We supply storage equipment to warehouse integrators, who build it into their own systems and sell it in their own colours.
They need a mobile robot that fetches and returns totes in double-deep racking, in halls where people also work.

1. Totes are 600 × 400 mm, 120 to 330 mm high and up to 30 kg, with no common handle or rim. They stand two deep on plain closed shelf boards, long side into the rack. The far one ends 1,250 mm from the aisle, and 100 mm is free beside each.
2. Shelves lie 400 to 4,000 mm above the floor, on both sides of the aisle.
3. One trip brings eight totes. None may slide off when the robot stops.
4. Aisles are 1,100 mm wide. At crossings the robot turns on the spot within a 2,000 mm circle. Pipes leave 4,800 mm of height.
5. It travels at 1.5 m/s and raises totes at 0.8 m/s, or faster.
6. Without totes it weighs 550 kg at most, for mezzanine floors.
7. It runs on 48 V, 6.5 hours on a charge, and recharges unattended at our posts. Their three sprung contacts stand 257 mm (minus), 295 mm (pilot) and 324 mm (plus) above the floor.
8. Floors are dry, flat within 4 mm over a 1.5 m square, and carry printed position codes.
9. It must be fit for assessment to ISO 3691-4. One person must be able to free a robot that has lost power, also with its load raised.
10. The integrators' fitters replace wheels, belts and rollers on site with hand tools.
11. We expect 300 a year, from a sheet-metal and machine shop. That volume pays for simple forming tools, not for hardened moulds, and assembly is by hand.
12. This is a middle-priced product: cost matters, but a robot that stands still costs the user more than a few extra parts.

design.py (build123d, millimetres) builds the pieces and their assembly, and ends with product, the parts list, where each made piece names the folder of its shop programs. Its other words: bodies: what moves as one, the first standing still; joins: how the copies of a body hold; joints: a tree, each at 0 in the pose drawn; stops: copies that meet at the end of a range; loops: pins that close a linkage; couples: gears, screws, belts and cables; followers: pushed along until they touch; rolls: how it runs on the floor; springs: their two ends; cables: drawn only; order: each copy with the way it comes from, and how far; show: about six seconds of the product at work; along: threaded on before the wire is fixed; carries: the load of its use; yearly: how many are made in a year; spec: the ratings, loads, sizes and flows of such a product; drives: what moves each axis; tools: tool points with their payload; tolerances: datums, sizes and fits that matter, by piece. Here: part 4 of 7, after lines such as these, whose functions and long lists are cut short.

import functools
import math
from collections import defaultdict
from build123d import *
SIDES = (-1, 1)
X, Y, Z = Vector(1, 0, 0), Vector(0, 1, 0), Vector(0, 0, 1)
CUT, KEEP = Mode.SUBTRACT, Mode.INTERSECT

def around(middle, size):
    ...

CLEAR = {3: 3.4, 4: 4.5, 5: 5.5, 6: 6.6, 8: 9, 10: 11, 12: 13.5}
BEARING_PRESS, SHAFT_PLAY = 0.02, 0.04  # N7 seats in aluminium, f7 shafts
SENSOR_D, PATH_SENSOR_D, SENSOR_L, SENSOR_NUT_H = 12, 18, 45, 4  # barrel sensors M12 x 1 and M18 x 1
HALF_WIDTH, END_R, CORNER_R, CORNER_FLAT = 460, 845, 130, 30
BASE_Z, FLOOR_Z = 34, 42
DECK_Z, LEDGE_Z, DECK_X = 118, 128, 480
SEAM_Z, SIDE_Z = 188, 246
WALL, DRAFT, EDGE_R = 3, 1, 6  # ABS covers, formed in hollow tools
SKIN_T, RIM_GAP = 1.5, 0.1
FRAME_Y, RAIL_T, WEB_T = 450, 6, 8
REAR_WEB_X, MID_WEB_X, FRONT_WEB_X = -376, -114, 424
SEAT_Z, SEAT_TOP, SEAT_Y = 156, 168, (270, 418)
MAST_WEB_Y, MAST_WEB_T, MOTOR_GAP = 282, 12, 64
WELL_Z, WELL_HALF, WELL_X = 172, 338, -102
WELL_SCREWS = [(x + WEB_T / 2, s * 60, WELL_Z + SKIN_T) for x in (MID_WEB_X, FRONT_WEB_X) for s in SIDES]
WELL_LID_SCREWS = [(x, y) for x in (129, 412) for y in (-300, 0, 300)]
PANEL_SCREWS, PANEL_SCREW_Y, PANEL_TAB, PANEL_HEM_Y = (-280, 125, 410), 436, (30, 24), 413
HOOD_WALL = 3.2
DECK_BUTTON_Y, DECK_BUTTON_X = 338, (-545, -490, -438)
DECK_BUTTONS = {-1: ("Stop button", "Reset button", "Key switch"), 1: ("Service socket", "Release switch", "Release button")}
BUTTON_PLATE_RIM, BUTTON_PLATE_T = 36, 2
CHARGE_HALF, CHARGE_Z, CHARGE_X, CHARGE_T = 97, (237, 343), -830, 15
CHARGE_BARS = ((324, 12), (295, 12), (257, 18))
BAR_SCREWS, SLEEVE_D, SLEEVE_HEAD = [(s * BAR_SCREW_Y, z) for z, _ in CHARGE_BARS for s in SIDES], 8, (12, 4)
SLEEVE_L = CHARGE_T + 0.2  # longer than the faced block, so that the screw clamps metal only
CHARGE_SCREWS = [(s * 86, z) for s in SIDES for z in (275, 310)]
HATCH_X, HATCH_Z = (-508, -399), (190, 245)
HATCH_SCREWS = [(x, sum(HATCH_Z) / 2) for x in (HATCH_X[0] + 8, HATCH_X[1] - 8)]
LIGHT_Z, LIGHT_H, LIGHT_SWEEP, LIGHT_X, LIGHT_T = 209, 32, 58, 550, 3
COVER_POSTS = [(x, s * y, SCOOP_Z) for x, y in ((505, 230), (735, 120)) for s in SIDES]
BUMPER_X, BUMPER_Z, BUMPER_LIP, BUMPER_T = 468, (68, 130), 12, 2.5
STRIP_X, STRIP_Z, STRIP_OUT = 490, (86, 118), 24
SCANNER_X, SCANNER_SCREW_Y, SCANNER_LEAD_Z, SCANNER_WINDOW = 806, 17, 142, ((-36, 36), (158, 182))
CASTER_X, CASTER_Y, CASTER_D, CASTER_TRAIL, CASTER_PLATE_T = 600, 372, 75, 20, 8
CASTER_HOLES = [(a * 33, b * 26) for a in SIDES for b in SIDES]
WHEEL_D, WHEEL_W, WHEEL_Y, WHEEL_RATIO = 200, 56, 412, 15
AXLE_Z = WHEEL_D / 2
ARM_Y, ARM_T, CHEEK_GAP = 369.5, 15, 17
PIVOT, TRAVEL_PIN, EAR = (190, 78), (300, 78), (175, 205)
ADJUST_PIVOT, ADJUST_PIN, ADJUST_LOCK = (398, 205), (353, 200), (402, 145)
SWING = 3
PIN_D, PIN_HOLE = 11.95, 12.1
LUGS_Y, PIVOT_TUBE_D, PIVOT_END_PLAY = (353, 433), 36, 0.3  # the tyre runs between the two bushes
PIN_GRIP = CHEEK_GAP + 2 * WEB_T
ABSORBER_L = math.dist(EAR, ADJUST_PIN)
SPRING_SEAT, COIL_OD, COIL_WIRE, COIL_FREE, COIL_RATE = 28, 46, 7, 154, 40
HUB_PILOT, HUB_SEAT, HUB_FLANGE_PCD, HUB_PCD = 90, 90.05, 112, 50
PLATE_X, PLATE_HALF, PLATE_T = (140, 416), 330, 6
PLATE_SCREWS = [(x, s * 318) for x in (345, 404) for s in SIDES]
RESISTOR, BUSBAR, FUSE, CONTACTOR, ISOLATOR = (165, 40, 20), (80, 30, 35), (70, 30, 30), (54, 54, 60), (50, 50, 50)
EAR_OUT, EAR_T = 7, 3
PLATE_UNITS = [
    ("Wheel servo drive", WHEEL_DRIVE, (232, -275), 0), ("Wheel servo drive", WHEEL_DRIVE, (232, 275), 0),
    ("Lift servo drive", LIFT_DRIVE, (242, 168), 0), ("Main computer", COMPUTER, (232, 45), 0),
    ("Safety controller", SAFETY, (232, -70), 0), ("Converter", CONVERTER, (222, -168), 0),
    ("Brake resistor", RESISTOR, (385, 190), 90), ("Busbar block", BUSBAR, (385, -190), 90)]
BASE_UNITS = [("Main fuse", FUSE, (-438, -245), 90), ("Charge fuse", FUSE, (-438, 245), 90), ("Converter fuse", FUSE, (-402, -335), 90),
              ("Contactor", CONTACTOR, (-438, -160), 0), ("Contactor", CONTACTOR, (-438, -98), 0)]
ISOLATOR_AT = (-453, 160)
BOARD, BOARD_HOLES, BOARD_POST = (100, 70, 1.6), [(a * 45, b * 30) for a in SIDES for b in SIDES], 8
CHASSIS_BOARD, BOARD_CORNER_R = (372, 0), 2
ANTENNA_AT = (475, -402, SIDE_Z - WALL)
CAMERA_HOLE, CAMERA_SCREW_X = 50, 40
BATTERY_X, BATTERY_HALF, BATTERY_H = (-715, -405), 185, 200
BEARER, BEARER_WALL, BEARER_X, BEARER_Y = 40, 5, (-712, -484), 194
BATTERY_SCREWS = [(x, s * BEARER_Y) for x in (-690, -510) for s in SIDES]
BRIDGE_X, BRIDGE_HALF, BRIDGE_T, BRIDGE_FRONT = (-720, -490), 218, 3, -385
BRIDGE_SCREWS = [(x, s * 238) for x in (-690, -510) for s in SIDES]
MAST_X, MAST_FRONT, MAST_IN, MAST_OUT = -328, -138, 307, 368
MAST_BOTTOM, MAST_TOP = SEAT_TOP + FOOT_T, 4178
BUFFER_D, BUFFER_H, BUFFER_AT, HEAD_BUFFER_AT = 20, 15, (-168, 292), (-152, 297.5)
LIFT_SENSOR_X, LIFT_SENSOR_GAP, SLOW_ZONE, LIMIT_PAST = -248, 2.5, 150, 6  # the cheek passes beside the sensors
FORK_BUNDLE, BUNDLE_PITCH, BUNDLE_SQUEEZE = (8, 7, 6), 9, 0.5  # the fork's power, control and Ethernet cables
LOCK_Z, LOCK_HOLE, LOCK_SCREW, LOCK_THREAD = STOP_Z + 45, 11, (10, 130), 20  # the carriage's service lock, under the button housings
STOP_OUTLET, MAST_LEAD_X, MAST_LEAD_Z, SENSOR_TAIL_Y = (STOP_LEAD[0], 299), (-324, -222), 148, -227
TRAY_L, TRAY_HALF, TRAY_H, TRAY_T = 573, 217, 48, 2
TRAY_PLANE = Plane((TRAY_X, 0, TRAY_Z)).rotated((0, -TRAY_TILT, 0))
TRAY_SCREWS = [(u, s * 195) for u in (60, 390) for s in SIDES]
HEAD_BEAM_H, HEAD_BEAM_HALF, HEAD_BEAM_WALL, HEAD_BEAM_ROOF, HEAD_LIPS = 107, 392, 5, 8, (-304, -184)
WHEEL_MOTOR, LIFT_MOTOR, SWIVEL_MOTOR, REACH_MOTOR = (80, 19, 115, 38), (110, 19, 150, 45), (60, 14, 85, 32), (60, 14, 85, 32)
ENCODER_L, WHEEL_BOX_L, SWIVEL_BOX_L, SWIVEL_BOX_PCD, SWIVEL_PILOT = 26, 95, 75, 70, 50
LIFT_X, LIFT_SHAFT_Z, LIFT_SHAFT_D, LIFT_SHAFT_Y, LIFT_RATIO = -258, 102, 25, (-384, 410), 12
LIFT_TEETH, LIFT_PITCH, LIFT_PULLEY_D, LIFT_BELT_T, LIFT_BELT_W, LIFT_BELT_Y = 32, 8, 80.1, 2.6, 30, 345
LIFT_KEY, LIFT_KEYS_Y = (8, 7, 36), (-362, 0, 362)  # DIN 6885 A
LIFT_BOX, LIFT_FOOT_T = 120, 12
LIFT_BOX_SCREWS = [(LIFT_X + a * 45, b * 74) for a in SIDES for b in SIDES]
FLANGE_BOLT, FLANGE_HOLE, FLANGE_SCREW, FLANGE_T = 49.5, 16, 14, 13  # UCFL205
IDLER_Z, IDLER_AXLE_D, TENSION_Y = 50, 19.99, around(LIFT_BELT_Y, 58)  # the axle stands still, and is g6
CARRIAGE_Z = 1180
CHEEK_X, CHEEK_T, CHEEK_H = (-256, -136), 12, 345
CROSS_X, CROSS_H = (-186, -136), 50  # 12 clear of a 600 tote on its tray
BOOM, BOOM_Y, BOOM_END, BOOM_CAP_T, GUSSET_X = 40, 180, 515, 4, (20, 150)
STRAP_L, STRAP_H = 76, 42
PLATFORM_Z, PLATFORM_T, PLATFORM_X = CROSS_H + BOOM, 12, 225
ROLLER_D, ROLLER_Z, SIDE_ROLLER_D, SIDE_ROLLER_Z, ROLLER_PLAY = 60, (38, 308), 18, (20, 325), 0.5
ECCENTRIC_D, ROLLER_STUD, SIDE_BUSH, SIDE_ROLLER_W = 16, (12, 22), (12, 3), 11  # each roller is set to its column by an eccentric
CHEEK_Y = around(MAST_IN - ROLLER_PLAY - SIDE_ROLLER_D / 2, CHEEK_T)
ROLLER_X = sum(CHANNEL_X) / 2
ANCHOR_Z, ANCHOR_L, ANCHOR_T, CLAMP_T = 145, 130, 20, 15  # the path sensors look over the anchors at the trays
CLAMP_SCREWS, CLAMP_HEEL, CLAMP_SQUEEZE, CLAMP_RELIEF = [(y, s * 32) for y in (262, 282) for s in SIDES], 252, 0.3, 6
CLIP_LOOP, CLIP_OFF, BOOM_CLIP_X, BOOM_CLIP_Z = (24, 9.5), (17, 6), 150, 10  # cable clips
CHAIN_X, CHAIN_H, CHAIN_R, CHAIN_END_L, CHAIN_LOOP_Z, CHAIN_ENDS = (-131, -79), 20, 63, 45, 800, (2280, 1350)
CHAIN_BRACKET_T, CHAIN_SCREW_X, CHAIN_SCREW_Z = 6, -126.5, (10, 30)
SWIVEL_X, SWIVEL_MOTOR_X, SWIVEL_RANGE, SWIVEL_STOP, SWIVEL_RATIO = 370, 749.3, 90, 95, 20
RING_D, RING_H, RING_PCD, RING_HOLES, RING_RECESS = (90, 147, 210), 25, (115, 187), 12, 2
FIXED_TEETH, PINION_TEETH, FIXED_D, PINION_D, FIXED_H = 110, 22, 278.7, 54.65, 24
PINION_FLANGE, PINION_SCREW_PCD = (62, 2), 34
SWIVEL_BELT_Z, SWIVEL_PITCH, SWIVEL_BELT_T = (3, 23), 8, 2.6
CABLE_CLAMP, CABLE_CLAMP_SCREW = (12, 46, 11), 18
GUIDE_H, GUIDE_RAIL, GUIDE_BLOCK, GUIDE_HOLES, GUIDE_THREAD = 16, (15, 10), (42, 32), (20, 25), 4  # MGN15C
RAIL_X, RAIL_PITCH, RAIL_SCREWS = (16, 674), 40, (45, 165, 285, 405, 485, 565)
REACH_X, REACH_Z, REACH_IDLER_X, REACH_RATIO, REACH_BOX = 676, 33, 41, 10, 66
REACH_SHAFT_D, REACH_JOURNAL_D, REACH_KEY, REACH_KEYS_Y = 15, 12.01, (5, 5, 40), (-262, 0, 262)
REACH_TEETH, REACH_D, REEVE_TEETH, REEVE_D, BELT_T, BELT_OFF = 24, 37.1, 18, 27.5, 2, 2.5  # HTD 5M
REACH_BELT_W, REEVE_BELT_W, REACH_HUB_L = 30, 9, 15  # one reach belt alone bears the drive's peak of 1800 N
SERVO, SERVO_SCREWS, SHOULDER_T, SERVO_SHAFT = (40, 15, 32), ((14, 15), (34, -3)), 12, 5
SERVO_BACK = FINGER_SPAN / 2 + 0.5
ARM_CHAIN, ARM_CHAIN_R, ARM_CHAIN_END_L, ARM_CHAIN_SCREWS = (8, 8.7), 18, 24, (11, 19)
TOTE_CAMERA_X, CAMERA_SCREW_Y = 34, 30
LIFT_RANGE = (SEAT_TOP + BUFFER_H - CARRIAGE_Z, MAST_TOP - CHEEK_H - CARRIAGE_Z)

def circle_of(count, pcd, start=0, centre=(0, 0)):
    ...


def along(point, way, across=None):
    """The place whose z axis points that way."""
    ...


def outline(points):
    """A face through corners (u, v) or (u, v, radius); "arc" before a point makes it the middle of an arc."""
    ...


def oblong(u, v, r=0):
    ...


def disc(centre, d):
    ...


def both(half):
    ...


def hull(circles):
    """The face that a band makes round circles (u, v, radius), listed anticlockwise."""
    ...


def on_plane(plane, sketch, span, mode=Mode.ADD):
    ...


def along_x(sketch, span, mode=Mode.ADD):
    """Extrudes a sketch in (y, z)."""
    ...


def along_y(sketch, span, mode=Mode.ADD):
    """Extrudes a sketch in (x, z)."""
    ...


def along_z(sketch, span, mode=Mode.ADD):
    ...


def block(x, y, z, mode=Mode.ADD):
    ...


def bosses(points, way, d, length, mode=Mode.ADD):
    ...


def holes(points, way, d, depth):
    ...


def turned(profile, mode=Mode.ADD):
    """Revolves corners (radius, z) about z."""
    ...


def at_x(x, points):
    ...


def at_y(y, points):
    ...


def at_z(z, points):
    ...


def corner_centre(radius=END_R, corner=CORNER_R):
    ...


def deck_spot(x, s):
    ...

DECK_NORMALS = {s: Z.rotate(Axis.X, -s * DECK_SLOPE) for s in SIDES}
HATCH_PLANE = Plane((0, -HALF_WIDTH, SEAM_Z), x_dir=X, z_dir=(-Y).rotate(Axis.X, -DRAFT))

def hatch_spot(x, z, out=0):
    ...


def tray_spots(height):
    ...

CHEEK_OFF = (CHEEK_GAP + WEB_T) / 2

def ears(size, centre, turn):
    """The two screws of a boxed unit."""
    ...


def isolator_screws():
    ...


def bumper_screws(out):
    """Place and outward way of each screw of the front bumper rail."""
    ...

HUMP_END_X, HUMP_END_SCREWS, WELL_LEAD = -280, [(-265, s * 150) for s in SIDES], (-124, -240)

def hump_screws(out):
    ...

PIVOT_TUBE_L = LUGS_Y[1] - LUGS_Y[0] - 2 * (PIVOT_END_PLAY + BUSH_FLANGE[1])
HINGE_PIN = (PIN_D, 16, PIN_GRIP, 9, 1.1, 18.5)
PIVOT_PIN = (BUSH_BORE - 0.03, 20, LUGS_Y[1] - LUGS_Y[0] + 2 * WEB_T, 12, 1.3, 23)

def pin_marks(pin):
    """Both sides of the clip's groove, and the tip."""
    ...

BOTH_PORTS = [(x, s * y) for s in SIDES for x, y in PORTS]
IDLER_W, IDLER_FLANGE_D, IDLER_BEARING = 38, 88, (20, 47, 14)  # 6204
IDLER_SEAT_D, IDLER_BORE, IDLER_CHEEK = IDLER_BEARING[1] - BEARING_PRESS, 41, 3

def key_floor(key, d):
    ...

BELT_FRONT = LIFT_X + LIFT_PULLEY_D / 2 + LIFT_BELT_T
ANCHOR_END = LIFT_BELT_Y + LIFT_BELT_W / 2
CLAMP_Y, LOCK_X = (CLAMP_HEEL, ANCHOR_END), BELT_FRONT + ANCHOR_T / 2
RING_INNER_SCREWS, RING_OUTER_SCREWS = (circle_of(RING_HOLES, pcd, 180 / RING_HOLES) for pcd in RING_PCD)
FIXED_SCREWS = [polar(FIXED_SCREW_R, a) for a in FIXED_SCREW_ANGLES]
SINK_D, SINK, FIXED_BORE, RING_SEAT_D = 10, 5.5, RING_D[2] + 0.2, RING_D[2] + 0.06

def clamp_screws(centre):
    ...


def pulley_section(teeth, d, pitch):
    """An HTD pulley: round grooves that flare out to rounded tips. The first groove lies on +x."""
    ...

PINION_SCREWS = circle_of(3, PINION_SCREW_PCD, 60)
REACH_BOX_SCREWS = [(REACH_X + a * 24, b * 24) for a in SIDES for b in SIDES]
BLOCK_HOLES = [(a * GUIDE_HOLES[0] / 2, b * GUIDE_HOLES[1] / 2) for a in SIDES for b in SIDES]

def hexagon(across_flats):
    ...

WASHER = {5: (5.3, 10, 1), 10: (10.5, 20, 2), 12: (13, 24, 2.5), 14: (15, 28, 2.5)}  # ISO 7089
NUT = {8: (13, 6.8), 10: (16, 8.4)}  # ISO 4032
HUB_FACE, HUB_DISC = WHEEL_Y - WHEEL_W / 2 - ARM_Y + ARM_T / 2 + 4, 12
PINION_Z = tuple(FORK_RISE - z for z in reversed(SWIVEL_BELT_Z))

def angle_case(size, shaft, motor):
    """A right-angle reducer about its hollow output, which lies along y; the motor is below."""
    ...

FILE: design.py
def make_lift_reducer():
    """Its feet lie toward +x."""
    h = LIFT_BOX / 2
    with BuildPart() as case:
        angle_case(LIFT_BOX, LIFT_SHAFT_D, LIFT_MOTOR)
        along_x(oblong(both(LIFT_BOX_SCREWS[1][1] + 12), both(h - 4), 6), (h - LIFT_FOOT_T, h))
        holes([(h, y, x - LIFT_X) for x, y in LIFT_BOX_SCREWS], -X, CLEAR[8], LIFT_FOOT_T)
    return case.part


def make_reach_reducer():
    with BuildPart() as case:
        angle_case(REACH_BOX, REACH_SHAFT_D, REACH_MOTOR)
        holes(reach_feet(), -Z, 5, 12.5)
    return case.part


def make_hollow_output(size, shaft, motor, key, up):
    with BuildPart() as sleeve:
        bosses([(0, -size / 2 - 2, 0)], Y, 1.6 * shaft, size + 4)
        bosses([(0, motor[1] / 2 + 2, 0)], Y, 0.68 * size, 10)
        holes([(0, -size, 0)], Y, shaft, 2 * size)
        on_plane(Plane((0, 0, 0), x_dir=Y, z_dir=up), oblong(both(size), around(0, key[0])), (0, key_floor(key, shaft) + key[1] + 0.2), CUT)
    return sleeve.part


def reach_feet():
    return [(x - REACH_X, y, REACH_BOX / 2) for x, y in REACH_BOX_SCREWS]


def toothed(teeth, d, pitch, span, rim, cheek=1, flanges=2):
    """An HTD pulley along z, with a flange below span, and a second above it."""
    along_z(pulley_section(teeth, d, pitch), span)
    bosses([(0, 0, span[0] - cheek), (0, 0, span[1])][:flanges], Z, rim, cheek)


def keyed_hub(d, span, shaft, key, screw, screw_z):
    """The keyway and the set screw over it lie toward +x."""
    bosses([(0, 0, span[0])], Z, d, span[1] - span[0])
    holes([(0, 0, -100)], Z, shaft, 200)
    block((0, key_floor(key, shaft) + key[1] + 0.2), around(0, key[0]), both(100), CUT)
    holes([(0, 0, screw_z)], X, screw, d)


LIFT_SET_Z, REACH_SET_Z, PINION_SET_Z, PINION_FACE = 26, -REACH_BELT_W / 2 - 8, PINION_Z[0] - 6, PINION_Z[1] + 0.5


def make_lift_pulley():
    with BuildPart() as pulley:
        toothed(LIFT_TEETH, LIFT_PULLEY_D, LIFT_PITCH, both(LIFT_BELT_W / 2 + 1.5), 87, 1.5)
        keyed_hub(54, (0, 35), LIFT_SHAFT_D, LIFT_KEY, 6, LIFT_SET_Z)
    return pulley.part


def make_lift_idler():
    with BuildPart() as idler:
        toothed(LIFT_TEETH, LIFT_PULLEY_D, LIFT_PITCH, (IDLER_CHEEK, IDLER_W - IDLER_CHEEK), IDLER_FLANGE_D, IDLER_CHEEK)
        holes([(0, 0, 0)], Z, IDLER_BORE, IDLER_W)
        for z, way in ((0, Z), (IDLER_W, -Z)):
            holes([(0, 0, z)], way, IDLER_SEAT_D, IDLER_BEARING[2])
    return idler.part


def make_reach_pulley():
    with BuildPart() as pulley:
        toothed(REACH_TEETH, REACH_D, 5, around(0, REACH_BELT_W + 1), 42, flanges=1)
        keyed_hub(31, (-REACH_BELT_W / 2 - REACH_HUB_L, 0), REACH_SHAFT_D, REACH_KEY, 4, REACH_SET_Z)
    return pulley.part


def make_swivel_pinion():
    with BuildPart() as pulley:
        toothed(PINION_TEETH, PINION_D, SWIVEL_PITCH, (PINION_Z[0] - 0.5, PINION_FACE), PINION_FLANGE[0], flanges=1)
        keyed_hub(30, (PINION_Z[0] - 11, PINION_Z[0]), 14, REACH_KEY, 4, PINION_SET_Z)
        holes(at_z(PINION_FACE, PINION_SCREWS), -Z, 4, 10)
    return pulley.part


def make_idler_stud(d, length, width):
    r, collar, top = d / 2, d, BELT_OFF + width + 1.5
    with BuildPart() as stud:
        turned([(0, -length), (r, -length), (r, 0), (collar, 0), (collar, 0.95), (r + 1, 0.95), (r + 1, top - 1.95), (collar, top - 1.95), (collar, top), (0, top)])
        along_z(hexagon(0.6 * d), (top - 0.4 * d, top), CUT)
    return stud.part


def make_idler_wheel(teeth, d, stud, width):
    top = BELT_OFF + width + 1.5
    with BuildPart() as wheel:
        toothed(teeth, d, 5, around(BELT_OFF + width / 2, width + 1), d + 4.5)
        holes([(0, 0, 0)], Z, stud[0] + 2.05, top)
        holes([(0, 0, top)], -Z, 2 * stud[0] + 1, 2)
    return wheel.part


def make_belt(first, second, distance, t, width):
    """A belt round two pulleys on the x axis. Its teeth, which lie in the pulleys' grooves, are left off, and the lift belt's ends are drawn joined"""
    with BuildPart() as belt:
        along_z(hull([(0, 0, first / 2 + t), (distance, 0, second / 2 + t)]) - hull([(0, 0, first / 2), (distance, 0, second / 2)]), around(0, width))
    return belt.part


def make_bearing_flange():
    with BuildPart() as housing:
        along_z(hull([(-FLANGE_BOLT, 0, 15.5), (0, 0, 34)]) + hull([(0, 0, 34), (FLANGE_BOLT, 0, 15.5)]), (0, FLANGE_T))
        bosses([(0, 0, 0)], Z, 66, 27)
        holes([(0, 0, 0)], Z, 34.06, 27)
        holes([(0, 0, 8.45)], Z, 42.06, 15.1)
        holes([(s * FLANGE_BOLT, 0, 0) for s in SIDES], Z, FLANGE_HOLE, FLANGE_T)
    return housing.part


INSERT_SET_Z = 31.5


def make_bearing_insert():
    with BuildPart() as ring:
        turned([(12.5, 2), (17, 2), (17, 8.5), (21, 8.5), (21, 23.5), (17, 23.5), (17, 36), (12.5, 36)])
        holes([(0, 0, INSERT_SET_Z)], X, 6, 20)
    return ring.part


RING_SINK = 8.6


def make_swivel_outer_ring():
    r = RING_D[1] / 2 + 0.03
    with BuildPart() as ring:
        turned([(r, 0), (RING_D[2] / 2, 0), (RING_D[2] / 2, RING_H), (r, RING_H), (r, 17.53), (r + 5, 17.53), (r + 5, 7.47), (r, 7.47)])
        holes(at_z(0, RING_OUTER_SCREWS), Z, CLEAR[8], RING_H)
        holes(at_z(RING_H, RING_OUTER_SCREWS), -Z, 14, RING_SINK)
    return ring.part


def make_swivel_inner_ring():
    r = RING_D[1] / 2
    with BuildPart() as ring:
        turned([(RING_D[0] / 2, 0), (r, 0), (r, 7.5), (r + 5, 7.5), (r + 5, 17.5), (r, 17.5), (r, RING_H), (RING_D[0] / 2, RING_H)])
        holes(at_z(0, RING_INNER_SCREWS), Z, CLEAR[8], RING_H)
        holes(at_z(0, RING_INNER_SCREWS), Z, 14, RING_SINK)
    return ring.part


def make_side_roller():
    """It runs on a bush that is turned by its hexagon, and then clamped by a screw. The eccentric's throw of 1 is left off"""
    r, (flats, gap) = SIDE_ROLLER_D / 2, SIDE_BUSH
    with BuildPart() as roller:
        along_z(hexagon(flats), (0, gap))
        turned([(0, gap), (r, gap, 1), (r, gap + SIDE_ROLLER_W, 1), (0, gap + SIDE_ROLLER_W)])
        holes([(0, 0, 0)], Z, 6.1, gap + SIDE_ROLLER_W)
    return roller.part


def make_load_roller():
    """It is set from inside the cheek, by the hexagon in its stud. The eccentric's throw of 1 is left off"""
    (d, length), r, width, collar, gap = ROLLER_STUD, ROLLER_D / 2, 20, 12, 4
    with BuildPart() as roller:
        turned([(0, 0), (collar, 0), (collar, gap), (r, gap, 1), (r, gap + width, 1), (0, gap + width)])
        bosses([(0, 0, 0)], -Z, ECCENTRIC_D - SHAFT_PLAY, CHEEK_T - 1)
        bosses([(0, 0, 0)], -Z, d, length)
        along_z(hexagon(6), (-length, 6 - length), CUT)
    return roller.part


RAIL_SINK = 4.5


def make_guide_rail(span, screws):
    w, h = GUIDE_RAIL
    side = [(w / 2, 0), (w / 2, 6), (w / 2 - 1.2, 6), (w / 2 - 1.2, 8.4), (w / 2, 8.4), (w / 2, h)]
    row = [x - sum(span) / 2 for x in range(screws[0], int(span[1]) - 5, RAIL_PITCH)]
    with BuildPart() as rail:
        along_x(outline(side + [(-y, z) for y, z in reversed(side)]), around(0, span[1] - span[0]))
        holes([(x, 0, 0) for x in row], Z, 3.5, h)
        holes([(x, 0, h) for x in row], -Z, 6, RAIL_SINK)
    return rail.part


def make_guide_block():
    w, h = GUIDE_RAIL[0] / 2 + 0.03, GUIDE_RAIL[1] + 0.03
    side = [(GUIDE_BLOCK[1] / 2, GUIDE_H), (GUIDE_BLOCK[1] / 2, 4), (w, 4), (w, 6.03), (w - 1.2, 6.03), (w - 1.2, 8.37), (w, 8.37), (w, h)]
    with BuildPart() as slider:
        along_x(outline(side + [(-y, z) for y, z in reversed(side)]), around(0, GUIDE_BLOCK[0]))
        holes(at_z(GUIDE_H, BLOCK_HOLES), -Z, 3, GUIDE_THREAD)
    return slider.part


def make_finger_servo():
    """The shaft leaves along +x from the origin."""
    length, width, height = SERVO
    with BuildPart() as case:
        along_x(oblong(around(0, width), (-10, height - 10), 1.5), (-length, 0))
        holes([(0, 0, 0)], -X, SERVO_SHAFT + 0.05, 10)
        holes([(-3.95, 0, 0)], -X, 10.1, 3.1)
        holes([(-back, -width / 2, z) for back, z in SERVO_SCREWS], Y, 3, width)
    return case.part


def make_finger_shaft():
    with BuildPart() as shaft:
        bosses([(-9.5, 0, 0)], X, SERVO_SHAFT, 9.5 + SERVO_BACK + 4)
        bosses([(-4, 0, 0)], -X, 10, 3)
        block(around(SERVO_BACK, 10), (-3, -2), both(3), CUT)
    return shaft.part


def clevis(z, way):
    """A fork for an arm, with its pin at height z and its root toward way."""
    along_y(hull([(0, z, 13), (0, z + way * 15, 13)]), around(0, PIN_GRIP))
    block(both(14), around(0, CHEEK_GAP), (z - way * 14, z + way * 20), CUT)
    holes([(0, -PIN_GRIP, z)], Y, PIN_HOLE, 2 * PIN_GRIP)
    bosses([(0, 0, z + way * (SPRING_SEAT - 6))], way * Z, COIL_OD + 2, 6)


def make_absorber_body():
    with BuildPart() as body:
        clevis(0, 1)
        bosses([(0, 0, SPRING_SEAT)], Z, COIL_OD - 2 * COIL_WIRE - 2, 95)
        holes([(0, 0, SPRING_SEAT + 10)], Z, 12.06, 90)
    return body.part


def make_absorber_rod():
    with BuildPart() as rod:
        clevis(ABSORBER_L, -1)
        bosses([(0, 0, SPRING_SEAT + 22)], Z, 12, ABSORBER_L - 2 * SPRING_SEAT - 22)
    return rod.part


def make_absorber_spring():
    with BuildPart() as spring:
        along_z(disc((0, 0), COIL_OD) - disc((0, 0), COIL_OD - 2 * COIL_WIRE), (SPRING_SEAT, ABSORBER_L - SPRING_SEAT))
    return spring.part


def make_caster_plate():
    top, under = DECK_Z, DECK_Z - CASTER_PLATE_T
    with BuildPart() as plate:
        along_z(oblong(both(44), both(37), 8), (under, top))
        bosses([(0, 0, under)], -Z, 62, 16)
        holes([(0, 0, under - 16)], Z, 40.06, 14)
        holes([(0, 0, under - 10.05)], Z, 52.06, 6.1)
        holes(at_z(under, CASTER_HOLES), Z, 8, CASTER_PLATE_T)
    return plate.part


def make_caster_fork():
    under, axle = DECK_Z - CASTER_PLATE_T, (CASTER_TRAIL, CASTER_D / 2)
    with BuildPart() as fork:
        turned([(0, 82), (29, 82), (29, under - 17), (20, under - 17), (20, under - 10), (26, under - 10), (26, under - 4), (0, under - 4)])
        along_y(outline([(-22, 83), (axle[0] - 12, axle[1] - 12, 8), (axle[0] + 13, axle[1] - 12, 8), (26, 83)]), both(5))
        bosses([(axle[0], -30, axle[1])], Y, 12, 60)
        for s in SIDES:
            bosses([(axle[0], s * 26.1, axle[1])], s * Y, 38, 3.9)
    return fork.part


def make_caster_wheel():
    r = CASTER_D / 2
    with BuildPart() as wheel:
        turned([(6.03, 5.1), (r, 5.1, 3), (r, 29, 3), (20, 29), (20, 26), (6.03, 26)])
    return wheel.part


def make_boxed_unit(size, fins=0):
    """A unit on two ears, with a row of sockets along its top."""
    l, w, h = size
    with BuildPart() as unit:
        along_z(oblong(around(0, l), around(0, w), 3), (0, h - 6))
        along_z(oblong(both(l / 2 + 2 * EAR_OUT), both(min(w / 2 - 4, 20)), 3), (0, EAR_T))
        block(around(0, l - 10), both(7), (h - 6, h))
        for k in range(fins):
            for s in SIDES:
                block(around(0, l - 10), around(s * (w / 2 - 6 - 8 * k), 3.5), (h - 14, h), CUT)
        holes(at_z(0, ears(size, (0, 0), 0)), Z, CLEAR[4], EAR_T)
    return unit.part


def make_contactor():
    with BuildPart() as unit:
        bosses([(0, 0, 0)], Z, CONTACTOR[0], CONTACTOR[2] - 10)
        along_z(oblong(both(CONTACTOR[0] / 2 + 2 * EAR_OUT), both(8), 5), (0, EAR_T))
        bosses([(s * 14, 0, CONTACTOR[2] - 10) for s in SIDES], Z, 12, 10)
        holes(at_z(0, ears(CONTACTOR, (0, 0), 0)), Z, CLEAR[4], EAR_T)
    return unit.part


def make_isolator():
    """z = 0 lies on the rail; y is upright, and the knob looks out over the rail through the hatch."""
    l, _, h = ISOLATOR
    knob = sum(HATCH_Z) / 2 - ISOLATOR_AT[1]
    with BuildPart() as unit:
        along_z(oblong(around(0, l), (-20, knob + 25), 4), (0, h))
        along_z(oblong(both(l / 2 + 2 * EAR_OUT), both(10), 3), (0, EAR_T))
        bosses([(0, knob, 0)], -Z, 32, 5)
        holes(at_z(0, ears(ISOLATOR, (0, 0), 0)), Z, CLEAR[4], EAR_T)
    return unit.part


BATTERY_POSTS, BATTERY_WAKE = (-150, -110, -70, 140, 168), (20, 127)


def make_battery():
    with BuildPart() as pack:
        along_z(oblong(BATTERY_X, both(BATTERY_HALF), 8), (0, BATTERY_H))
        for x, y in BATTERY_SCREWS:
            along_z(oblong(around(x, 40), around(y - math.copysign(5, y), 28), 4), (0, 4))
        holes(at_z(0, BATTERY_SCREWS), Z, CLEAR[6], 4)
        bosses([(BATTERY_X[1], y, BATTERY_H - 40) for y in BATTERY_POSTS], X, 18, 10)
        bosses([(BATTERY_X[0], *BATTERY_WAKE)], -X, 14, 8)
    return pack.part


def make_scanner():
    with BuildPart() as scanner:
        along_z(oblong(both(25), both(25), 8), (0, 28))
        turned([(0, 28), (23, 28), (19, 56, 4), (0, 56)])
        holes([(0, s * SCANNER_SCREW_Y, 0) for s in SIDES], Z, 4, 8)
    return scanner.part


def make_floor_camera():
    with BuildPart() as camera:
        along_z(oblong(both(CAMERA_SCREW_X + EAR_OUT), both(31), 6), (0, EAR_T))
        along_z(oblong(both(31), both(31), 6), (0, 62))
        holes([(0, 0, 0)], Z, 44, 30)
        bosses([(0, 0, 30)], -Z, 18, 14)
        holes([(s * CAMERA_SCREW_X, 0, 0) for s in SIDES], Z, CLEAR[4], EAR_T)
    return camera.part


def make_tote_camera():
    with BuildPart() as camera:
        along_x(oblong(both(45), (0, 36), 5), both(16))
        bosses([(-16, 0, 18)], -X, 22, 6)
        bosses([(-16, s * 30, 18) for s in SIDES], -X, 14, 2)
        holes([(0, s * CAMERA_SCREW_Y, 0) for s in SIDES], Z, 4, 8)
    return camera.part


def make_barrel_sensor(d=SENSOR_D):
    """Its face is z = 0, and it looks up."""
    with BuildPart() as sensor:
        turned([(0, 0), (d / 2, 0), (d / 2, 3 - SENSOR_L), (4, -SENSOR_L), (0, -SENSOR_L)])
    return sensor.part


BUTTON_DEPTH = 30


def make_panel_button(head):
    """z = 0 is the panel's face."""
    with BuildPart() as button:
        turned([(0, -BUTTON_DEPTH), (10.5, -BUTTON_DEPTH), (10.5, -14), (11, -14), (11, 0), *head])
    return button.part


MUSHROOM = [(15, 0), (15, 15), (19.5, 18), (19.5, 26, 4), (0, 27)]
FLUSH_HEAD = [(14, 0), (14, 4, 1), (0, 5)]
KEY_HEAD = [(14, 0), (14, 10, 1), (9, 10), (8, 24, 2), (0, 24)]
SOCKET_CAP = [(14, 0), (14, 3), (12, 3), (12, 12, 2), (0, 12)]


def make_button_nut():
    with BuildPart() as nut:
        along_z(hexagon(27) - disc((0, 0), 22), (-5, 0))
    return nut.part


CHAIN_Y = (CHAIN_H / 2 - MAST_OUT, CHAIN_H / 2 - MAST_OUT + 2 * CHAIN_R)
CHAIN_ROOM = (CHAIN_X[0] + 11, CHAIN_X[1] - 11)
CHAIN_CABLES_X = [CHAIN_ROOM[1] - 6 - BUNDLE_PITCH * k for k in range(3)]


def make_energy_chain_end():
    """Its strain relief grips the cables where they leave."""
    with BuildPart() as end:
        along_z(oblong(CHAIN_X, around(0, CHAIN_H), 1), (-CHAIN_END_L, 0))
        along_z(oblong(CHAIN_ROOM, around(0, CHAIN_H - 5), 1), (-CHAIN_END_L, -CABLE_CLAMP[0]), CUT)
        for x, d in zip(CHAIN_CABLES_X, FORK_BUNDLE):
            holes([(x, 0, 0)], -Z, d, CABLE_CLAMP[0])
        holes([(CHAIN_SCREW_X, -CHAIN_H / 2, -z) for z in CHAIN_SCREW_Z], Y, CLEAR[4], CHAIN_H)
    return end.part


def make_arm_chain_end():
    """z = 0 lies on the plate, and the chain leaves along -x."""
    high, wide = ARM_CHAIN
    with BuildPart() as end:
        block((0, ARM_CHAIN_END_L), around(0, high), (0, 3))
        block((0, 6), around(0, high), (0, (GUIDE_H + wide) / 2))
        holes([(0, 0, GUIDE_H / 2)], X, 5, 6)
        holes([(u, 0, 0) for u in ARM_CHAIN_SCREWS], Z, CLEAR[3], 3)
    return end.part


# ---------------------------------------------------------------- assembly

PLACES, BODIES = defaultdict(list), defaultdict(list, chassis=[])
JOINS, JOINTS, STOPS, LOOPS, COUPLES, SPRINGS, DRIVES, FOLLOWERS, WHEELS = ([] for _ in range(9))
HAND = {1: "left", -1: "right"}
SCREWS = {"Cap": "ISO4762", "Button": "ISO7380", "Countersunk": "ISO10642", "Set": "ISO4026", "Hexagon": "ISO4017"}
QUARTERS = {(1, 1): Rot(), (1, -1): Rot(180, 0, 0), (-1, 1): Rot(0, 180, 0), (-1, -1): Rot(0, 0, 180)}


def listed(vector):
    return [round(v, 4) + 0.0 for v in Vector(vector)]


def faced(end):
    """Turns what is drawn for the front, or for the left, to the other end or side."""
    return Rot(0, 0, 0 if end > 0 else 180)


class Bench:
    """Notes the copies that go together in one place: where each lies, what it moves with, and how it gets there."""

    def __init__(self, body, origin=Location()):
        self.body, self.origin, self.steps = body, origin, []

    def aside(self, body=None, shift=Location()):
        return Bench(body or self.body, self.origin * shift)

    def spot(self, point):
        return listed((self.origin * Pos(Vector(point))).position)

    def way(self, vector):
        return listed(Vector(self.spot(vector)) - self.origin.position)

    def copy(self, name, place=Location(), body=None):
        PLACES[name].append(self.origin * place)
        copy = f"{name}-{len(PLACES[name])}"
        BODIES[body or self.body].append(copy)
        return copy

    def step(self, copies, *moves):
        """The moves lead from their place outward."""
        step = {"put": list(copies)}
        if len(moves) == 1:
            step.update({"from": self.way(moves[0].normalized()), "travel": round(moves[0].length, 1)})
        elif moves:
            step["path"] = [self.way(move) for move in moves]
        self.steps.append(step)
        return copies

    def put(self, name, place=Location(), *moves, body=None, **joins):
        copy, = self.step([self.copy(name, place, body)], *moves)
        JOINS.extend([copy, other, how] for how, others in joins.items() for other in others)
        return copy

    def put_all(self, name, places, *moves, body=None):
        return self.step([self.copy(name, place, body) for place in places], *moves)

    def screws(self, kind, d, length, points, out, body=None, travel=0):
        return self.put_all(f"{kind} screw M{d}x{length}", [along(p, out) for p in points], out * (travel or length + 15), body=body)

    def lay(self, name, place, body=None):
        copy = self.copy(name, place, body)
        self.steps.append({"put": [copy], "in_place": "threaded"})
        return copy

    def fit(self, name, group, *moves):
        self.steps.append({"group": name, "steps": group.steps})
        self.step(["@" + name], *moves)

    def joint(self, name, kind, on, at, axis, moves=None, **more):
        JOINTS.append({"name": name, "type": kind, "on": on, "moves": moves or name, "at": self.spot(at), "axis": self.way(axis), **more})
        return name


def couple(follows, drive, between, **how):
    COUPLES.append({"follows": follows, "drive": drive, "between": between, **how})


def stop(joint, at, *between):
    STOPS.append({"joint": joint, "at": at, "between": list(between)})


def drive(joint, motor, rated, peak, speed, brake=False):
    """The ratings are what motor and gearing give; the wheel drives and the fork's two are set to less"""
    DRIVES.append({"joint": joint, "by": motor, "rated": rated, "peak": peak, "speed": speed, "brake": brake})


def gearmotor(bench, title, axis, place, length, ratio):
    """Lays out a gearmotor whose output turns with the joint named axis; gives its copies, and its stator and rotor."""
    motor_at, rotor_body = place * Pos(0, 0, -length), axis + " rotor"
    output = bench.copy(f"{title} reducer output", place, axis)
    stator, rotor = bench.copy(f"{title} motor stator", motor_at), bench.copy(f"{title} motor rotor", motor_at, rotor_body)
    others = [bench.copy(f"{title} reducer", place)] + [bench.copy(f"{title} motor {part}", motor_at) for part in ("brake", "encoder")]
    bench.aside(shift=motor_at).joint(rotor_body, "hinge", bench.body, (0, 0, 0), Z)
    couple(rotor_body, axis, [rotor, output], ratio=ratio, unit=True)
    return [output, stator, rotor] + others, [stator, rotor]


def ball_bearing(bench, size, place, move, inner, outer):
    """inner and outer: each ring's body, and the copy that it is joined to and how, if any."""
    rings = [bench.copy(f"Bearing {size} {ring} ring", place, body) for ring, (body, *_) in (("inner", inner), ("outer", outer))]
    JOINS.extend([ring, *join] for ring, (_, *join) in zip(rings, (inner, outer)) if join)
    bench.step(rings, move)


def boxed_units(bench, units, z, length):
    for name, size, centre, turn in units:
        bench.put(name, Pos(*centre, z) * Rot(0, 0, turn), Z * 220)
    bench.screws("Cap", 4, length, at_z(z + EAR_T, [p for _, *unit in units for p in ears(*unit)]), Z)


def io_board(bench, place):
    holder = bench.aside(shift=place)
    holder.put_all("Spacer M3x8", [Pos(*p) for p in BOARD_HOLES], Z * 20)
    holder.put("IO board", Pos(0, 0, BOARD_POST), Z * 70)
    holder.screws("Button", 3, 6, at_z(BOARD_POST + BOARD[2], BOARD_HOLES), Z)
    bench.steps += holder.steps


def clinch_nuts(bench, sheet, points, out):
    for point in points:
        bench.put("Clinch nut", along(point, out), out * 15, press=[sheet])


def cable_clip(bench, place):
    out = Plane(place).z_dir
    bench.put("Cable clip", place, out * 20)
    bench.screws("Button", 3, 6, [place.position + out * 2], out)


def cable_clamp(bench, centre, z):
    bench.put("Cable clamp", Pos(*centre, z), Z * -130)
    bench.screws("Cap", 4, 16, at_z(z - CABLE_CLAMP[2], clamp_screws(centre)), -Z, travel=130)


def barrel_sensor(bench, name, nut, face, way, back, t):
    """Looks along way, through a wall t thick that begins so far back from its face, with a nut on each side."""
    face = Vector(face)
    bench.put(name, along(face, way), way * -(back + t + 20))
    bench.put(nut, along(face - way * (back + t), -way), way * -SENSOR_L)
    bench.put(nut, along(face - way * back, way), way * (back + 10))


def panel_button(bench, name, spot, out, t):
    bench.put(name, along(spot, out), out * (BUTTON_DEPTH + 10))
    bench.put("Button nut", along(Vector(spot) - out * t, out), out * -(BUTTON_DEPTH + 20))

def weld_frame(robot):
    base = robot.put("Base plate", Pos(0, 0, BASE_Z))
    middle = robot.put("Middle web", Pos(MID_WEB_X), Z * 150, weld=[base])
    front = robot.put("Front web", Pos(FRONT_WEB_X), Z * 150, weld=[base])
    rails = []
    for s in SIDES:
        rear = robot.put("Rear web", Pos(REAR_WEB_X + WEB_T / 2) * faced(s), Z * 150, weld=[base])
        web = robot.put("Bearing web", Pos(0, s * MAST_WEB_Y), Z * 150, weld=[base, middle, rear])
        robot.put("Mast seat", Pos(0, 0, (SEAT_Z + SEAT_TOP) / 2) * QUARTERS[1, s], Z * 100, weld=[rear, web, middle])
        for k in SIDES:
            robot.put("Hinge cheek", Pos(0, s * ARM_Y + k * CHEEK_OFF), Z * 200, weld=[base])
        for k, y in zip(SIDES, LUGS_Y):
            robot.put("Pivot lug", Pos(0, s * (y + k * WEB_T / 2)), Z * 200, weld=[base])
        rails.append(robot.put("Side rail", Pos(0, s * (FRAME_Y + RAIL_T / 2)), s * Y * 30, weld=[base, rear, middle, front]))
        for x in PANEL_SCREWS:
            robot.put("Panel tab", Pos(x, 0, SIDE_Z - SKIN_T) * faced(s), Z * 30, weld=rails[-1:])
    for end, title in ((1, "Front"), (-1, "Rear")):
        houses = [robot.put("Wheel house", Pos(0, 0, (FLOOR_Z + DECK_Z) / 2) * QUARTERS[end, s], Z * 220, weld=[base]) for s in SIDES]
        skirt = robot.put("Skirt", faced(end), end * X * 100, weld=[base])
        deck = robot.put(f"{title} deck", faced(end), Z * 150, weld=houses + rails + [skirt])
        robot.put(f"{title} slot wall", faced(end), Z * 230, weld=[deck] + rails)
    for s in SIDES:
        robot.put("Battery bearer", Pos(0, s * BEARER_Y, LEDGE_Z + BEARER / 2), Z * 130, weld=[deck])


def fit_casters(robot):
    for end, s in QUARTERS:
        name = f"{'front' if end > 0 else 'rear'} {HAND[s]} caster"
        caster = robot.aside(shift=Pos(end * CASTER_X, s * CASTER_Y) * faced(end))
        axle = (CASTER_TRAIL, 0, CASTER_D / 2)
        wheels = [caster.copy("Caster wheel", along(axle, k * Y), name + " wheels") for k in SIDES]
        robot.step([caster.copy("Caster plate"), caster.copy("Caster fork", body=name)] + wheels, Z * -130)
        robot.screws("Cap", 8, 20, [caster.spot(p) for p in at_z(LEDGE_Z, CASTER_HOLES)], Z)
        caster.joint(name, "hinge", "chassis", (0, 0, DECK_Z - 15), Z)
        robot.joint(name + " wheels", "hinge", name, caster.spot(axle), Y)
        WHEELS.append([name + " wheels", *wheels])


def hinge_pin(bench, s, spot, y=ARM_Y, body=None):
    place = along((spot[0], s * (y - PIN_GRIP / 2), spot[1]), s * Y, -Z)
    pin = bench.put("Hinge pin", place, s * Y * -50, body=body)
    bench.put("Pin clip", place * Pos(0, 0, pin_marks(HINGE_PIN)[0]), Z * 30, body=body)
    return pin


def fit_wheel_drive(robot, s):
    side, out = HAND[s], s * Y
    arm_body, wheel, damper, rod_body = (f"{side} {part}" for part in ("suspension", "wheel", "absorber", "absorber rod"))
    plane = lambda spot: Vector(spot[0], s * ARM_Y, spot[1])
    strut_y = ARM_Y - (CHEEK_GAP - ARM_T) / 4
    hub = along((0, s * (ARM_Y - ARM_T / 2), AXLE_Z), out, s * Z)
    on_hub = lambda z, pcd, start: [(hub * Pos(*p, z)).position for p in circle_of(6, pcd, start)]
    module = robot.aside(arm_body)
    arm = module.put("Swing arm", Pos(0, s * ARM_Y))
    pivot = lambda y: Vector(PIVOT[0], s * y, PIVOT[1])
    tube = module.put("Pivot tube", along(pivot(sum(LUGS_Y) / 2), out), out * 40, weld=[arm])
    for k in SIDES:
        module.put("Pivot bush", along(pivot((sum(LUGS_Y) + k * PIVOT_TUBE_L) / 2), k * out), k * out * 30, press=[tube])
    parts, motor = gearmotor(module, "Wheel", wheel, hub, WHEEL_BOX_L, s * WHEEL_RATIO)
    module.step(parts, out * -50)
    module.screws("Cap", 6, 25, on_hub(ARM_T, HUB_FLANGE_PCD, 90), out)
    robot.fit(f"{side} drive module", module, Z * 260)
    head = along(pivot(LUGS_Y[1] + WEB_T), -out, -Z)
    robot.put("Pivot pin", head, out * 125)
    robot.put("Pivot clip", head * Pos(0, 0, pin_marks(PIVOT_PIN)[0]), Z * 40)
    limit = hinge_pin(robot, s, TRAVEL_PIN)
    _, tyre = robot.step([robot.copy(name, hub, wheel) for name in ("Wheel rim", "Tyre")], out * 9, Z * 250)
    robot.screws("Cap", 8, 25, on_hub(HUB_FACE + HUB_DISC, HUB_PCD, 0), out, wheel, 90)

    robot.put("Adjusting arm", Pos(0, s * (ARM_Y - (CHEEK_GAP - ARM_T) / 2)), Z * 130)
    hinge_pin(robot, s, ADJUST_PIVOT)
    axis = (plane(EAR) - plane(ADJUST_PIN)).normalized()
    strut = along((ADJUST_PIN[0], s * strut_y, ADJUST_PIN[1]), axis, Y.cross(axis))
    *_, spring = robot.step([robot.copy("Absorber body", strut, damper), robot.copy("Absorber rod", strut, rod_body), robot.copy("Absorber spring", strut, damper)], Z * 80)
    hinge_pin(robot, s, ADJUST_PIN, strut_y)
    hinge_pin(robot, s, EAR, strut_y, arm_body)
    robot.screws("Cap", 12, 20, [plane(ADJUST_LOCK) - out * PIN_GRIP / 2], -out)

    robot.joint(arm_body, "hinge", "chassis", plane(PIVOT), Y, range=both(SWING), holds_by="load")  # the floor presses it up against its spring
    robot.joint(wheel, "hinge", arm_body, (0, s * WHEEL_Y, AXLE_Z), Y)
    robot.joint(damper, "hinge", "chassis", plane(ADJUST_PIN), Y)
    robot.joint(rod_body, "slide", damper, plane(ADJUST_PIN) + axis * 100, axis, range=both(10))
    LOOPS.append({"between": [rod_body, arm_body], "at": listed(plane(EAR)), "axis": listed(Y)})
    SPRINGS.append({"copy": spring, "from": [damper, listed(plane(ADJUST_PIN) + axis * SPRING_SEAT)], "to": [rod_body, listed(plane(EAR) - axis * SPRING_SEAT)]})
    for k in SIDES:
        stop(arm_body, k * SWING, arm, limit)
    drive(wheel, motor, 32, 95, 1030, brake=True)
    WHEELS.append([wheel, tyre])


def fit_lift_drive(robot):
    """Gives the two pulleys."""
    turning, centre = "lift shaft", Vector(LIFT_X, 0, LIFT_SHAFT_Z)
    key_at = lambda y: Pos(centre + (0, y, key_floor(LIFT_KEY, LIFT_SHAFT_D)))
    parts, motor = gearmotor(robot, "Lift", turning, Pos(centre) * Rot(0, 90, 0), LIFT_BOX / 2, LIFT_RATIO)
    robot.step(parts, Z * 220)
    robot.screws("Cap", 8, 20, at_z(FLOOR_Z + LIFT_FOOT_T, LIFT_BOX_SCREWS), Z)
    keyed = robot.aside(turning)
    keyed.put("Lift shaft", Pos(centre))
    keyed.put("Lift key", key_at(0), Z * 20)
    robot.fit("keyed lift shaft", keyed, Y * 900)
    pulleys = {}
    for s in SIDES:
        out, seat = s * Y, centre + s * Y * (MAST_WEB_Y + MAST_WEB_T / 2)
        robot.step([robot.copy("Bearing flange", along(seat, out, X)), robot.copy("Bearing insert", along(seat, out, Z), turning)], out * 190)
        spots = [seat + out * FLANGE_T + X * k * FLANGE_BOLT for k in SIDES]
        robot.put_all(f"Washer M{FLANGE_SCREW}", [along(p, out) for p in spots], out * 20)
        robot.screws("Cap", FLANGE_SCREW, 30, [p + out * WASHER[FLANGE_SCREW][2] for p in spots], out)
        robot.screws("Set", 6, 6, [seat + out * INSERT_SET_Z + Z * (LIFT_SHAFT_D / 2 + 6)], Z, turning)
        robot.put("Lift key", key_at(s * LIFT_KEYS_Y[2]), Z * 150, body=turning)
        pulleys[s] = robot.put("Lift pulley", along(centre + out * LIFT_BELT_Y, out, Z), out * 150, body=turning)
        robot.screws("Set", 6, 10, [centre + out * (LIFT_BELT_Y + LIFT_SET_Z) + Z * (key_floor(LIFT_KEY, LIFT_SHAFT_D) + LIFT_KEY[1] + 10)], Z, turning)
    robot.joint(turning, "hinge", "chassis", centre, Y)
    drive("lift", motor, 1300, 3900, 1000, brake=True)
    return pulleys


def fit_electrics(robot):
    plate = robot.aside()
    plate.put("Electrical plate", Pos(0, 0, FLOOR_Z))
    boxed_units(plate, PLATE_UNITS, FLOOR_Z + PLATE_T, 8)
    io_board(plate, Pos(*CHASSIS_BOARD, FLOOR_Z + PLATE_T) * Rot(0, 0, 90))
    robot.fit("electrical plate", plate, Z * 220)
    robot.screws("Cap", 5, 12, at_z(FLOOR_Z + PLATE_T, PLATE_SCREWS), Z)
    boxed_units(robot, BASE_UNITS, FLOOR_Z, 10)
    robot.put("Floor camera", Pos(0, 0, FLOOR_Z), Z * 220)
    robot.screws("Cap", 4, 10, [(s * CAMERA_SCREW_X, 0, FLOOR_Z + EAR_T) for s in SIDES], Z)
    robot.put("Isolator", along((ISOLATOR_AT[0], -FRAME_Y, ISOLATOR_AT[1]), Y, -X), Z * 120)
    robot.screws("Cap", 4, 8, at_y(EAR_T - FRAME_Y, isolator_screws()), Y)
    for end in SIDES:
        robot.put("Laser scanner", faced(end) * Pos(SCANNER_X, 0, LEDGE_Z), Z * 130)
        robot.screws("Cap", 4, 16, [(end * SCANNER_X, s * SCANNER_SCREW_Y, DECK_Z) for s in SIDES], -Z)
        bumper = robot.aside(shift=faced(end))
        rail = bumper.put("Bumper rail", Location(), X * 400)
        for spot, out in bumper_screws(BUMPER_T):
            bumper.screws("Button", 4, 10, [spot], out)
        bumper.put("Bumper strip", Location(), X * 400, glue=[rail])
        for s in SIDES:
            bumper.put("Bumper cap", Pos((BUMPER_X + STRIP_X) / 2, s * (HALF_WIDTH + BUMPER_T)) * faced(s), s * Y * 30, glue=[rail])
        robot.steps += bumper.steps
    robot.put("Battery", Pos(0, 0, LEDGE_Z + BEARER), Z * 100)
    robot.screws("Button", 5, 10, at_z(LEDGE_Z + BEARER + 4, BATTERY_SCREWS), Z)

    bridge = robot.aside()
    bridge.put("Charging block", Pos(CHARGE_X))
    for z, height in CHARGE_BARS:
        bridge.put("Contact bar" if height == CHARGE_BARS[0][1] else "Return bar", Pos(CHARGE_X, 0, z), X * -20)
    bridge.put_all("Contact sleeve", [along(p, -X) for p in at_x(CHARGE_X + SLEEVE_L, BAR_SCREWS)], X * 30)
    bridge.screws("Cap", 5, 25, at_x(CHARGE_X + SLEEVE_L + SLEEVE_HEAD[1], BAR_SCREWS), X)
    clinch_nuts(bridge, bridge.put("Battery bridge", Location(), X * 40), tray_spots(-HOOD_WALL - BRIDGE_T), -TRAY_PLANE.z_dir)
    bridge.screws("Cap", 5, 16, at_x(CHARGE_X + CHARGE_T + BRIDGE_T, CHARGE_SCREWS), X)
    robot.fit("bridge", bridge, Z * 260)
    robot.screws("Cap", 6, 12, at_z(LEDGE_Z + BRIDGE_T, BRIDGE_SCREWS), Z)


def corner_lights(bench, cover, end):
    for s in SIDES:
        place = Pos(end * corner_centre()[0], s * corner_centre()[1], LIGHT_Z) * QUARTERS[end, s]
        light, out = bench.aside(), Vector(end, 2 * s, 0).normalized()
        lens = light.put("Light lens", place, glue=[cover])
        light.put("Light strip", place, out * -60, glue=[lens])
        bench.fit(f"light behind {lens}", light, out * 70)


def fit_well(robot):
    tub = robot.aside()
    sheet = tub.put("Well tub")
    clinch_nuts(tub, sheet, at_z(WELL_Z, HUMP_END_SCREWS + WELL_LID_SCREWS), -Z)
    tub.put("Grommet", Pos(LIFT_SENSOR_X, SENSOR_TAIL_Y, WELL_Z + SKIN_T), Z * 15, snap=[sheet])
    robot.fit("well", tub, Z * 240)
    robot.screws("Button", 5, 10, WELL_SCREWS, Z)
    robot.put("Well lid", Pos(0, 0, WELL_Z + SKIN_T), Z * 100)
    robot.screws("Button", 5, 8, at_z(WELL_Z + 2 * SKIN_T, WELL_LID_SCREWS), Z)
    hump = robot.aside()
    end = hump.put("Hump end")
    for spot, out in hump_screws(SKIN_T):
        clinch_nuts(hump, end, [spot], -out)
    hump.put("Hump cap", Location(), Z * 110)
    for spot, out in hump_screws(3 * SKIN_T):
        hump.screws("Button", 5, 8, [spot], out)
    robot.fit("hump", hump, Z * 250)
    robot.screws("Button", 5, 8, at_z(WELL_Z + 2 * SKIN_T, HUMP_END_SCREWS), Z)


def fit_covers(robot):
    for s in SIDES:
        robot.put(f"{HAND[s].title()} side panel", Location(), s * Y * 140)
        robot.screws("Button", 5, 8, [(x, s * PANEL_SCREW_Y, SIDE_Z) for x in PANEL_SCREWS], Z)

    hood = robot.aside()
    shell = hood.put("Rear hood")
    corner_lights(hood, shell, -1)
    for s, out in DECK_NORMALS.items():
        hood.put("Button plate", along(deck_spot(0, s) - out * HOOD_WALL, out, X), out * -130)
        for name, x in zip(DECK_BUTTONS[s], DECK_BUTTON_X):
            panel_button(hood, name, deck_spot(x, s), out, HOOD_WALL + BUTTON_PLATE_T)
    for x, z in HATCH_SCREWS:
        hood.put("Bonded nut", along(hatch_spot(x, z, -HOOD_WALL), -HATCH_PLANE.z_dir, X), Y * 15, Z * -50, glue=[shell])
    hood.put("Hatch", Location(HATCH_PLANE), Y * -20)
    hood.screws("Button", 3, 8, [hatch_spot(x, z, 1) for x, z in HATCH_SCREWS], HATCH_PLANE.z_dir)
    robot.fit("hood", hood, Z * 250)
    shelf = robot.aside(shift=Location(TRAY_PLANE.offset(RIM_GAP)))
    floor = shelf.put("Bottom tray")
    for spot in TRAY_SCREWS:
        shelf.put("Tray boss", Pos(*spot), Z * -15, weld=[floor])
    robot.fit("bottom tray", shelf, TRAY_PLANE.z_dir * 60)
    robot.screws("Countersunk", 5, 12, tray_spots(TRAY_T + RIM_GAP), TRAY_PLANE.z_dir)

    for x, y, z in COVER_POSTS:
        robot.put(f"Spacer M5x{z - WALL - LEDGE_Z}", Pos(x, y, LEDGE_Z), Z * 130)
    front = robot.aside()
    shell = front.put("Front cover")
    corner_lights(front, shell, 1)
    front.put("Antenna", Pos(ANTENNA_AT), Z * -70, glue=[shell])
    robot.fit("front cover", front, Z * 100)
    robot.screws("Button", 5, 10, COVER_POSTS, Z)


def build_carriage(robot):
    """Gives the bench, and the copies that the stops and belts meet."""
    bench, met = robot.aside("carriage", Pos(0, 0, CARRIAGE_Z)), {}
    beam = met["beam"] = bench.put("Carriage beam", Pos(sum(CROSS_X) / 2, 0, CROSS_H / 2))
    booms = [bench.put("Carriage boom", Pos(0, s * BOOM_Y, CROSS_H + BOOM / 2) * QUARTERS[1, -s], Z * 30, weld=[beam]) for s in SIDES]
    for s, boom in zip(SIDES, booms):
        bench.put("Boom gusset", Pos(0, s * BOOM_Y), Z * -60, weld=[beam, boom])
        met["cheek", s] = bench.put("Carriage cheek", Pos(0, s * sum(CHEEK_Y) / 2), s * Y * 30, weld=[beam])
        bench.put("Beam strap", Pos(CROSS_X[0], s * (CHEEK_Y[0] - STRAP_L / 2), CROSS_H / 2), X * -30, s * Y * -30, weld=[beam, met["cheek", s]])
    platform = bench.put("Swivel platform", Pos(0, 0, PLATFORM_Z), Z * 280, weld=booms)
    bench.put("Carriage nose", Pos(BOOM_END, 0, CROSS_H + BOOM / 2), X * 30, weld=booms + [platform])
    bench.put("Chain bracket", Pos(0, CHAIN_Y[1] - CHAIN_H / 2), Z * 60, weld=[beam])
    for s in SIDES:
        bench.put("Belt anchor", Pos(BELT_FRONT, 0, ANCHOR_Z) * QUARTERS[1, s], s * Y * 70, weld=[met["cheek", s]])
    for s in SIDES:
        out = s * Y
        bench.put_all("Load roller", [along((ROLLER_X, s * CHEEK_Y[1], z), out) for z in ROLLER_Z], out * 30)
        for name, y in (("Washer M12", CHEEK_Y[0]), ("Roller nut", CHEEK_Y[0] - WASHER[12][2])):
            bench.put_all(name, [along((ROLLER_X, s * y, z), -out) for z in ROLLER_Z], out * -30)
        spots = [Vector(CHEEK_X[0], s * sum(CHEEK_Y) / 2, z) for z in SIDE_ROLLER_Z]
        bench.put_all("Side roller", [along(p, -X) for p in spots], X * -30)
        bench.screws("Button", 6, 25, [p - X * (SIDE_BUSH[1] + SIDE_ROLLER_W) for p in spots], -X)
        bench.put("Jam nut", along((LOCK_X, s * CLAMP_HEEL, ANCHOR_Z), -out), out * -20)
        bench.screws("Hexagon", *LOCK_SCREW, [(LOCK_X, s * (ANCHOR_END - 2 - LOCK_SCREW[1]), ANCHOR_Z)], -out)
    cable_clip(bench, along((BOOM_CLIP_X, BOOM / 2 - BOOM_Y, CROSS_H + BOOM / 2 + BOOM_CLIP_Z), Y, -X))

    swivel = bench.aside(shift=Pos(SWIVEL_X, 0, PLATFORM_Z))
    seat = Pos(0, 0, -RING_RECESS)
    swivel.step([swivel.copy("Swivel outer ring", seat), swivel.copy("Swivel inner ring", seat, "fork")], Z * 280)
    swivel.screws("Cap", 8, 25, at_z(RING_H - RING_RECESS - RING_SINK, RING_OUTER_SCREWS), Z)
    met["pulley"] = swivel.put("Fixed pulley", Location(), Z * 280)
    swivel.screws("Cap", 5, 30, at_z(FIXED_H - SINK, FIXED_SCREWS), Z)
    bench.steps += swivel.steps
    bench.joint("lift", "slide", "chassis", (ROLLER_X, 0, ANCHOR_Z), Z, "carriage", range=LIFT_RANGE)
    return bench, met


def build_head(mast, met):
    """Gives the two idlers."""
    head, idlers = mast.aside(shift=Pos(0, 0, MAST_TOP)), {}
    head.put("Head beam")
    for s in SIDES:
        name, out = f"{HAND[s]} lift idler", s * Y
        place, hanger = along((LIFT_X, s * LIFT_BELT_Y, IDLER_Z), out, Z), head.aside()
        idlers[s] = hanger.put("Lift idler", place * Pos(0, 0, -IDLER_W / 2), body=name)
        for k in SIDES:
            ball_bearing(hanger, 6204, place * Pos(0, 0, k * (IDLER_W - IDLER_BEARING[2]) / 2 - IDLER_BEARING[2] / 2), k * out * 25, ["chassis"], [name, idlers[s], "press"])
        hanger.put("Idler axle", place, out * 90)
        for k in SIDES:
            hanger.put("Circlip", along(place.position + k * Y * IDLER_W / 2, k * Y), k * Y * 30)
        head.fit(name, hanger, out * 110)
        head.put_all("Lock nut", [Pos(LIFT_X, s * y, HEAD_BEAM_H - HEAD_BEAM_ROOF - NUT[8][1]) for y in TENSION_Y], X * 55, Z * -130)
        head.screws("Hexagon", 8, 70, [(LIFT_X, s * y, HEAD_BEAM_H) for y in TENSION_Y], Z)
        head.joint(name, "hinge", "chassis", place.position, Y)
        stop("lift", LIFT_RANGE[1], met["cheek", s], head.put("Head buffer", along((HEAD_BUFFER_AT[0], s * HEAD_BUFFER_AT[1], 0), -Z), Z * -30))
    mast.fit("head", head, Z * 60)
    mast.screws("Cap", 10, 30, at_z(MAST_TOP + 6, BOTH_PORTS), Z)
    return idlers
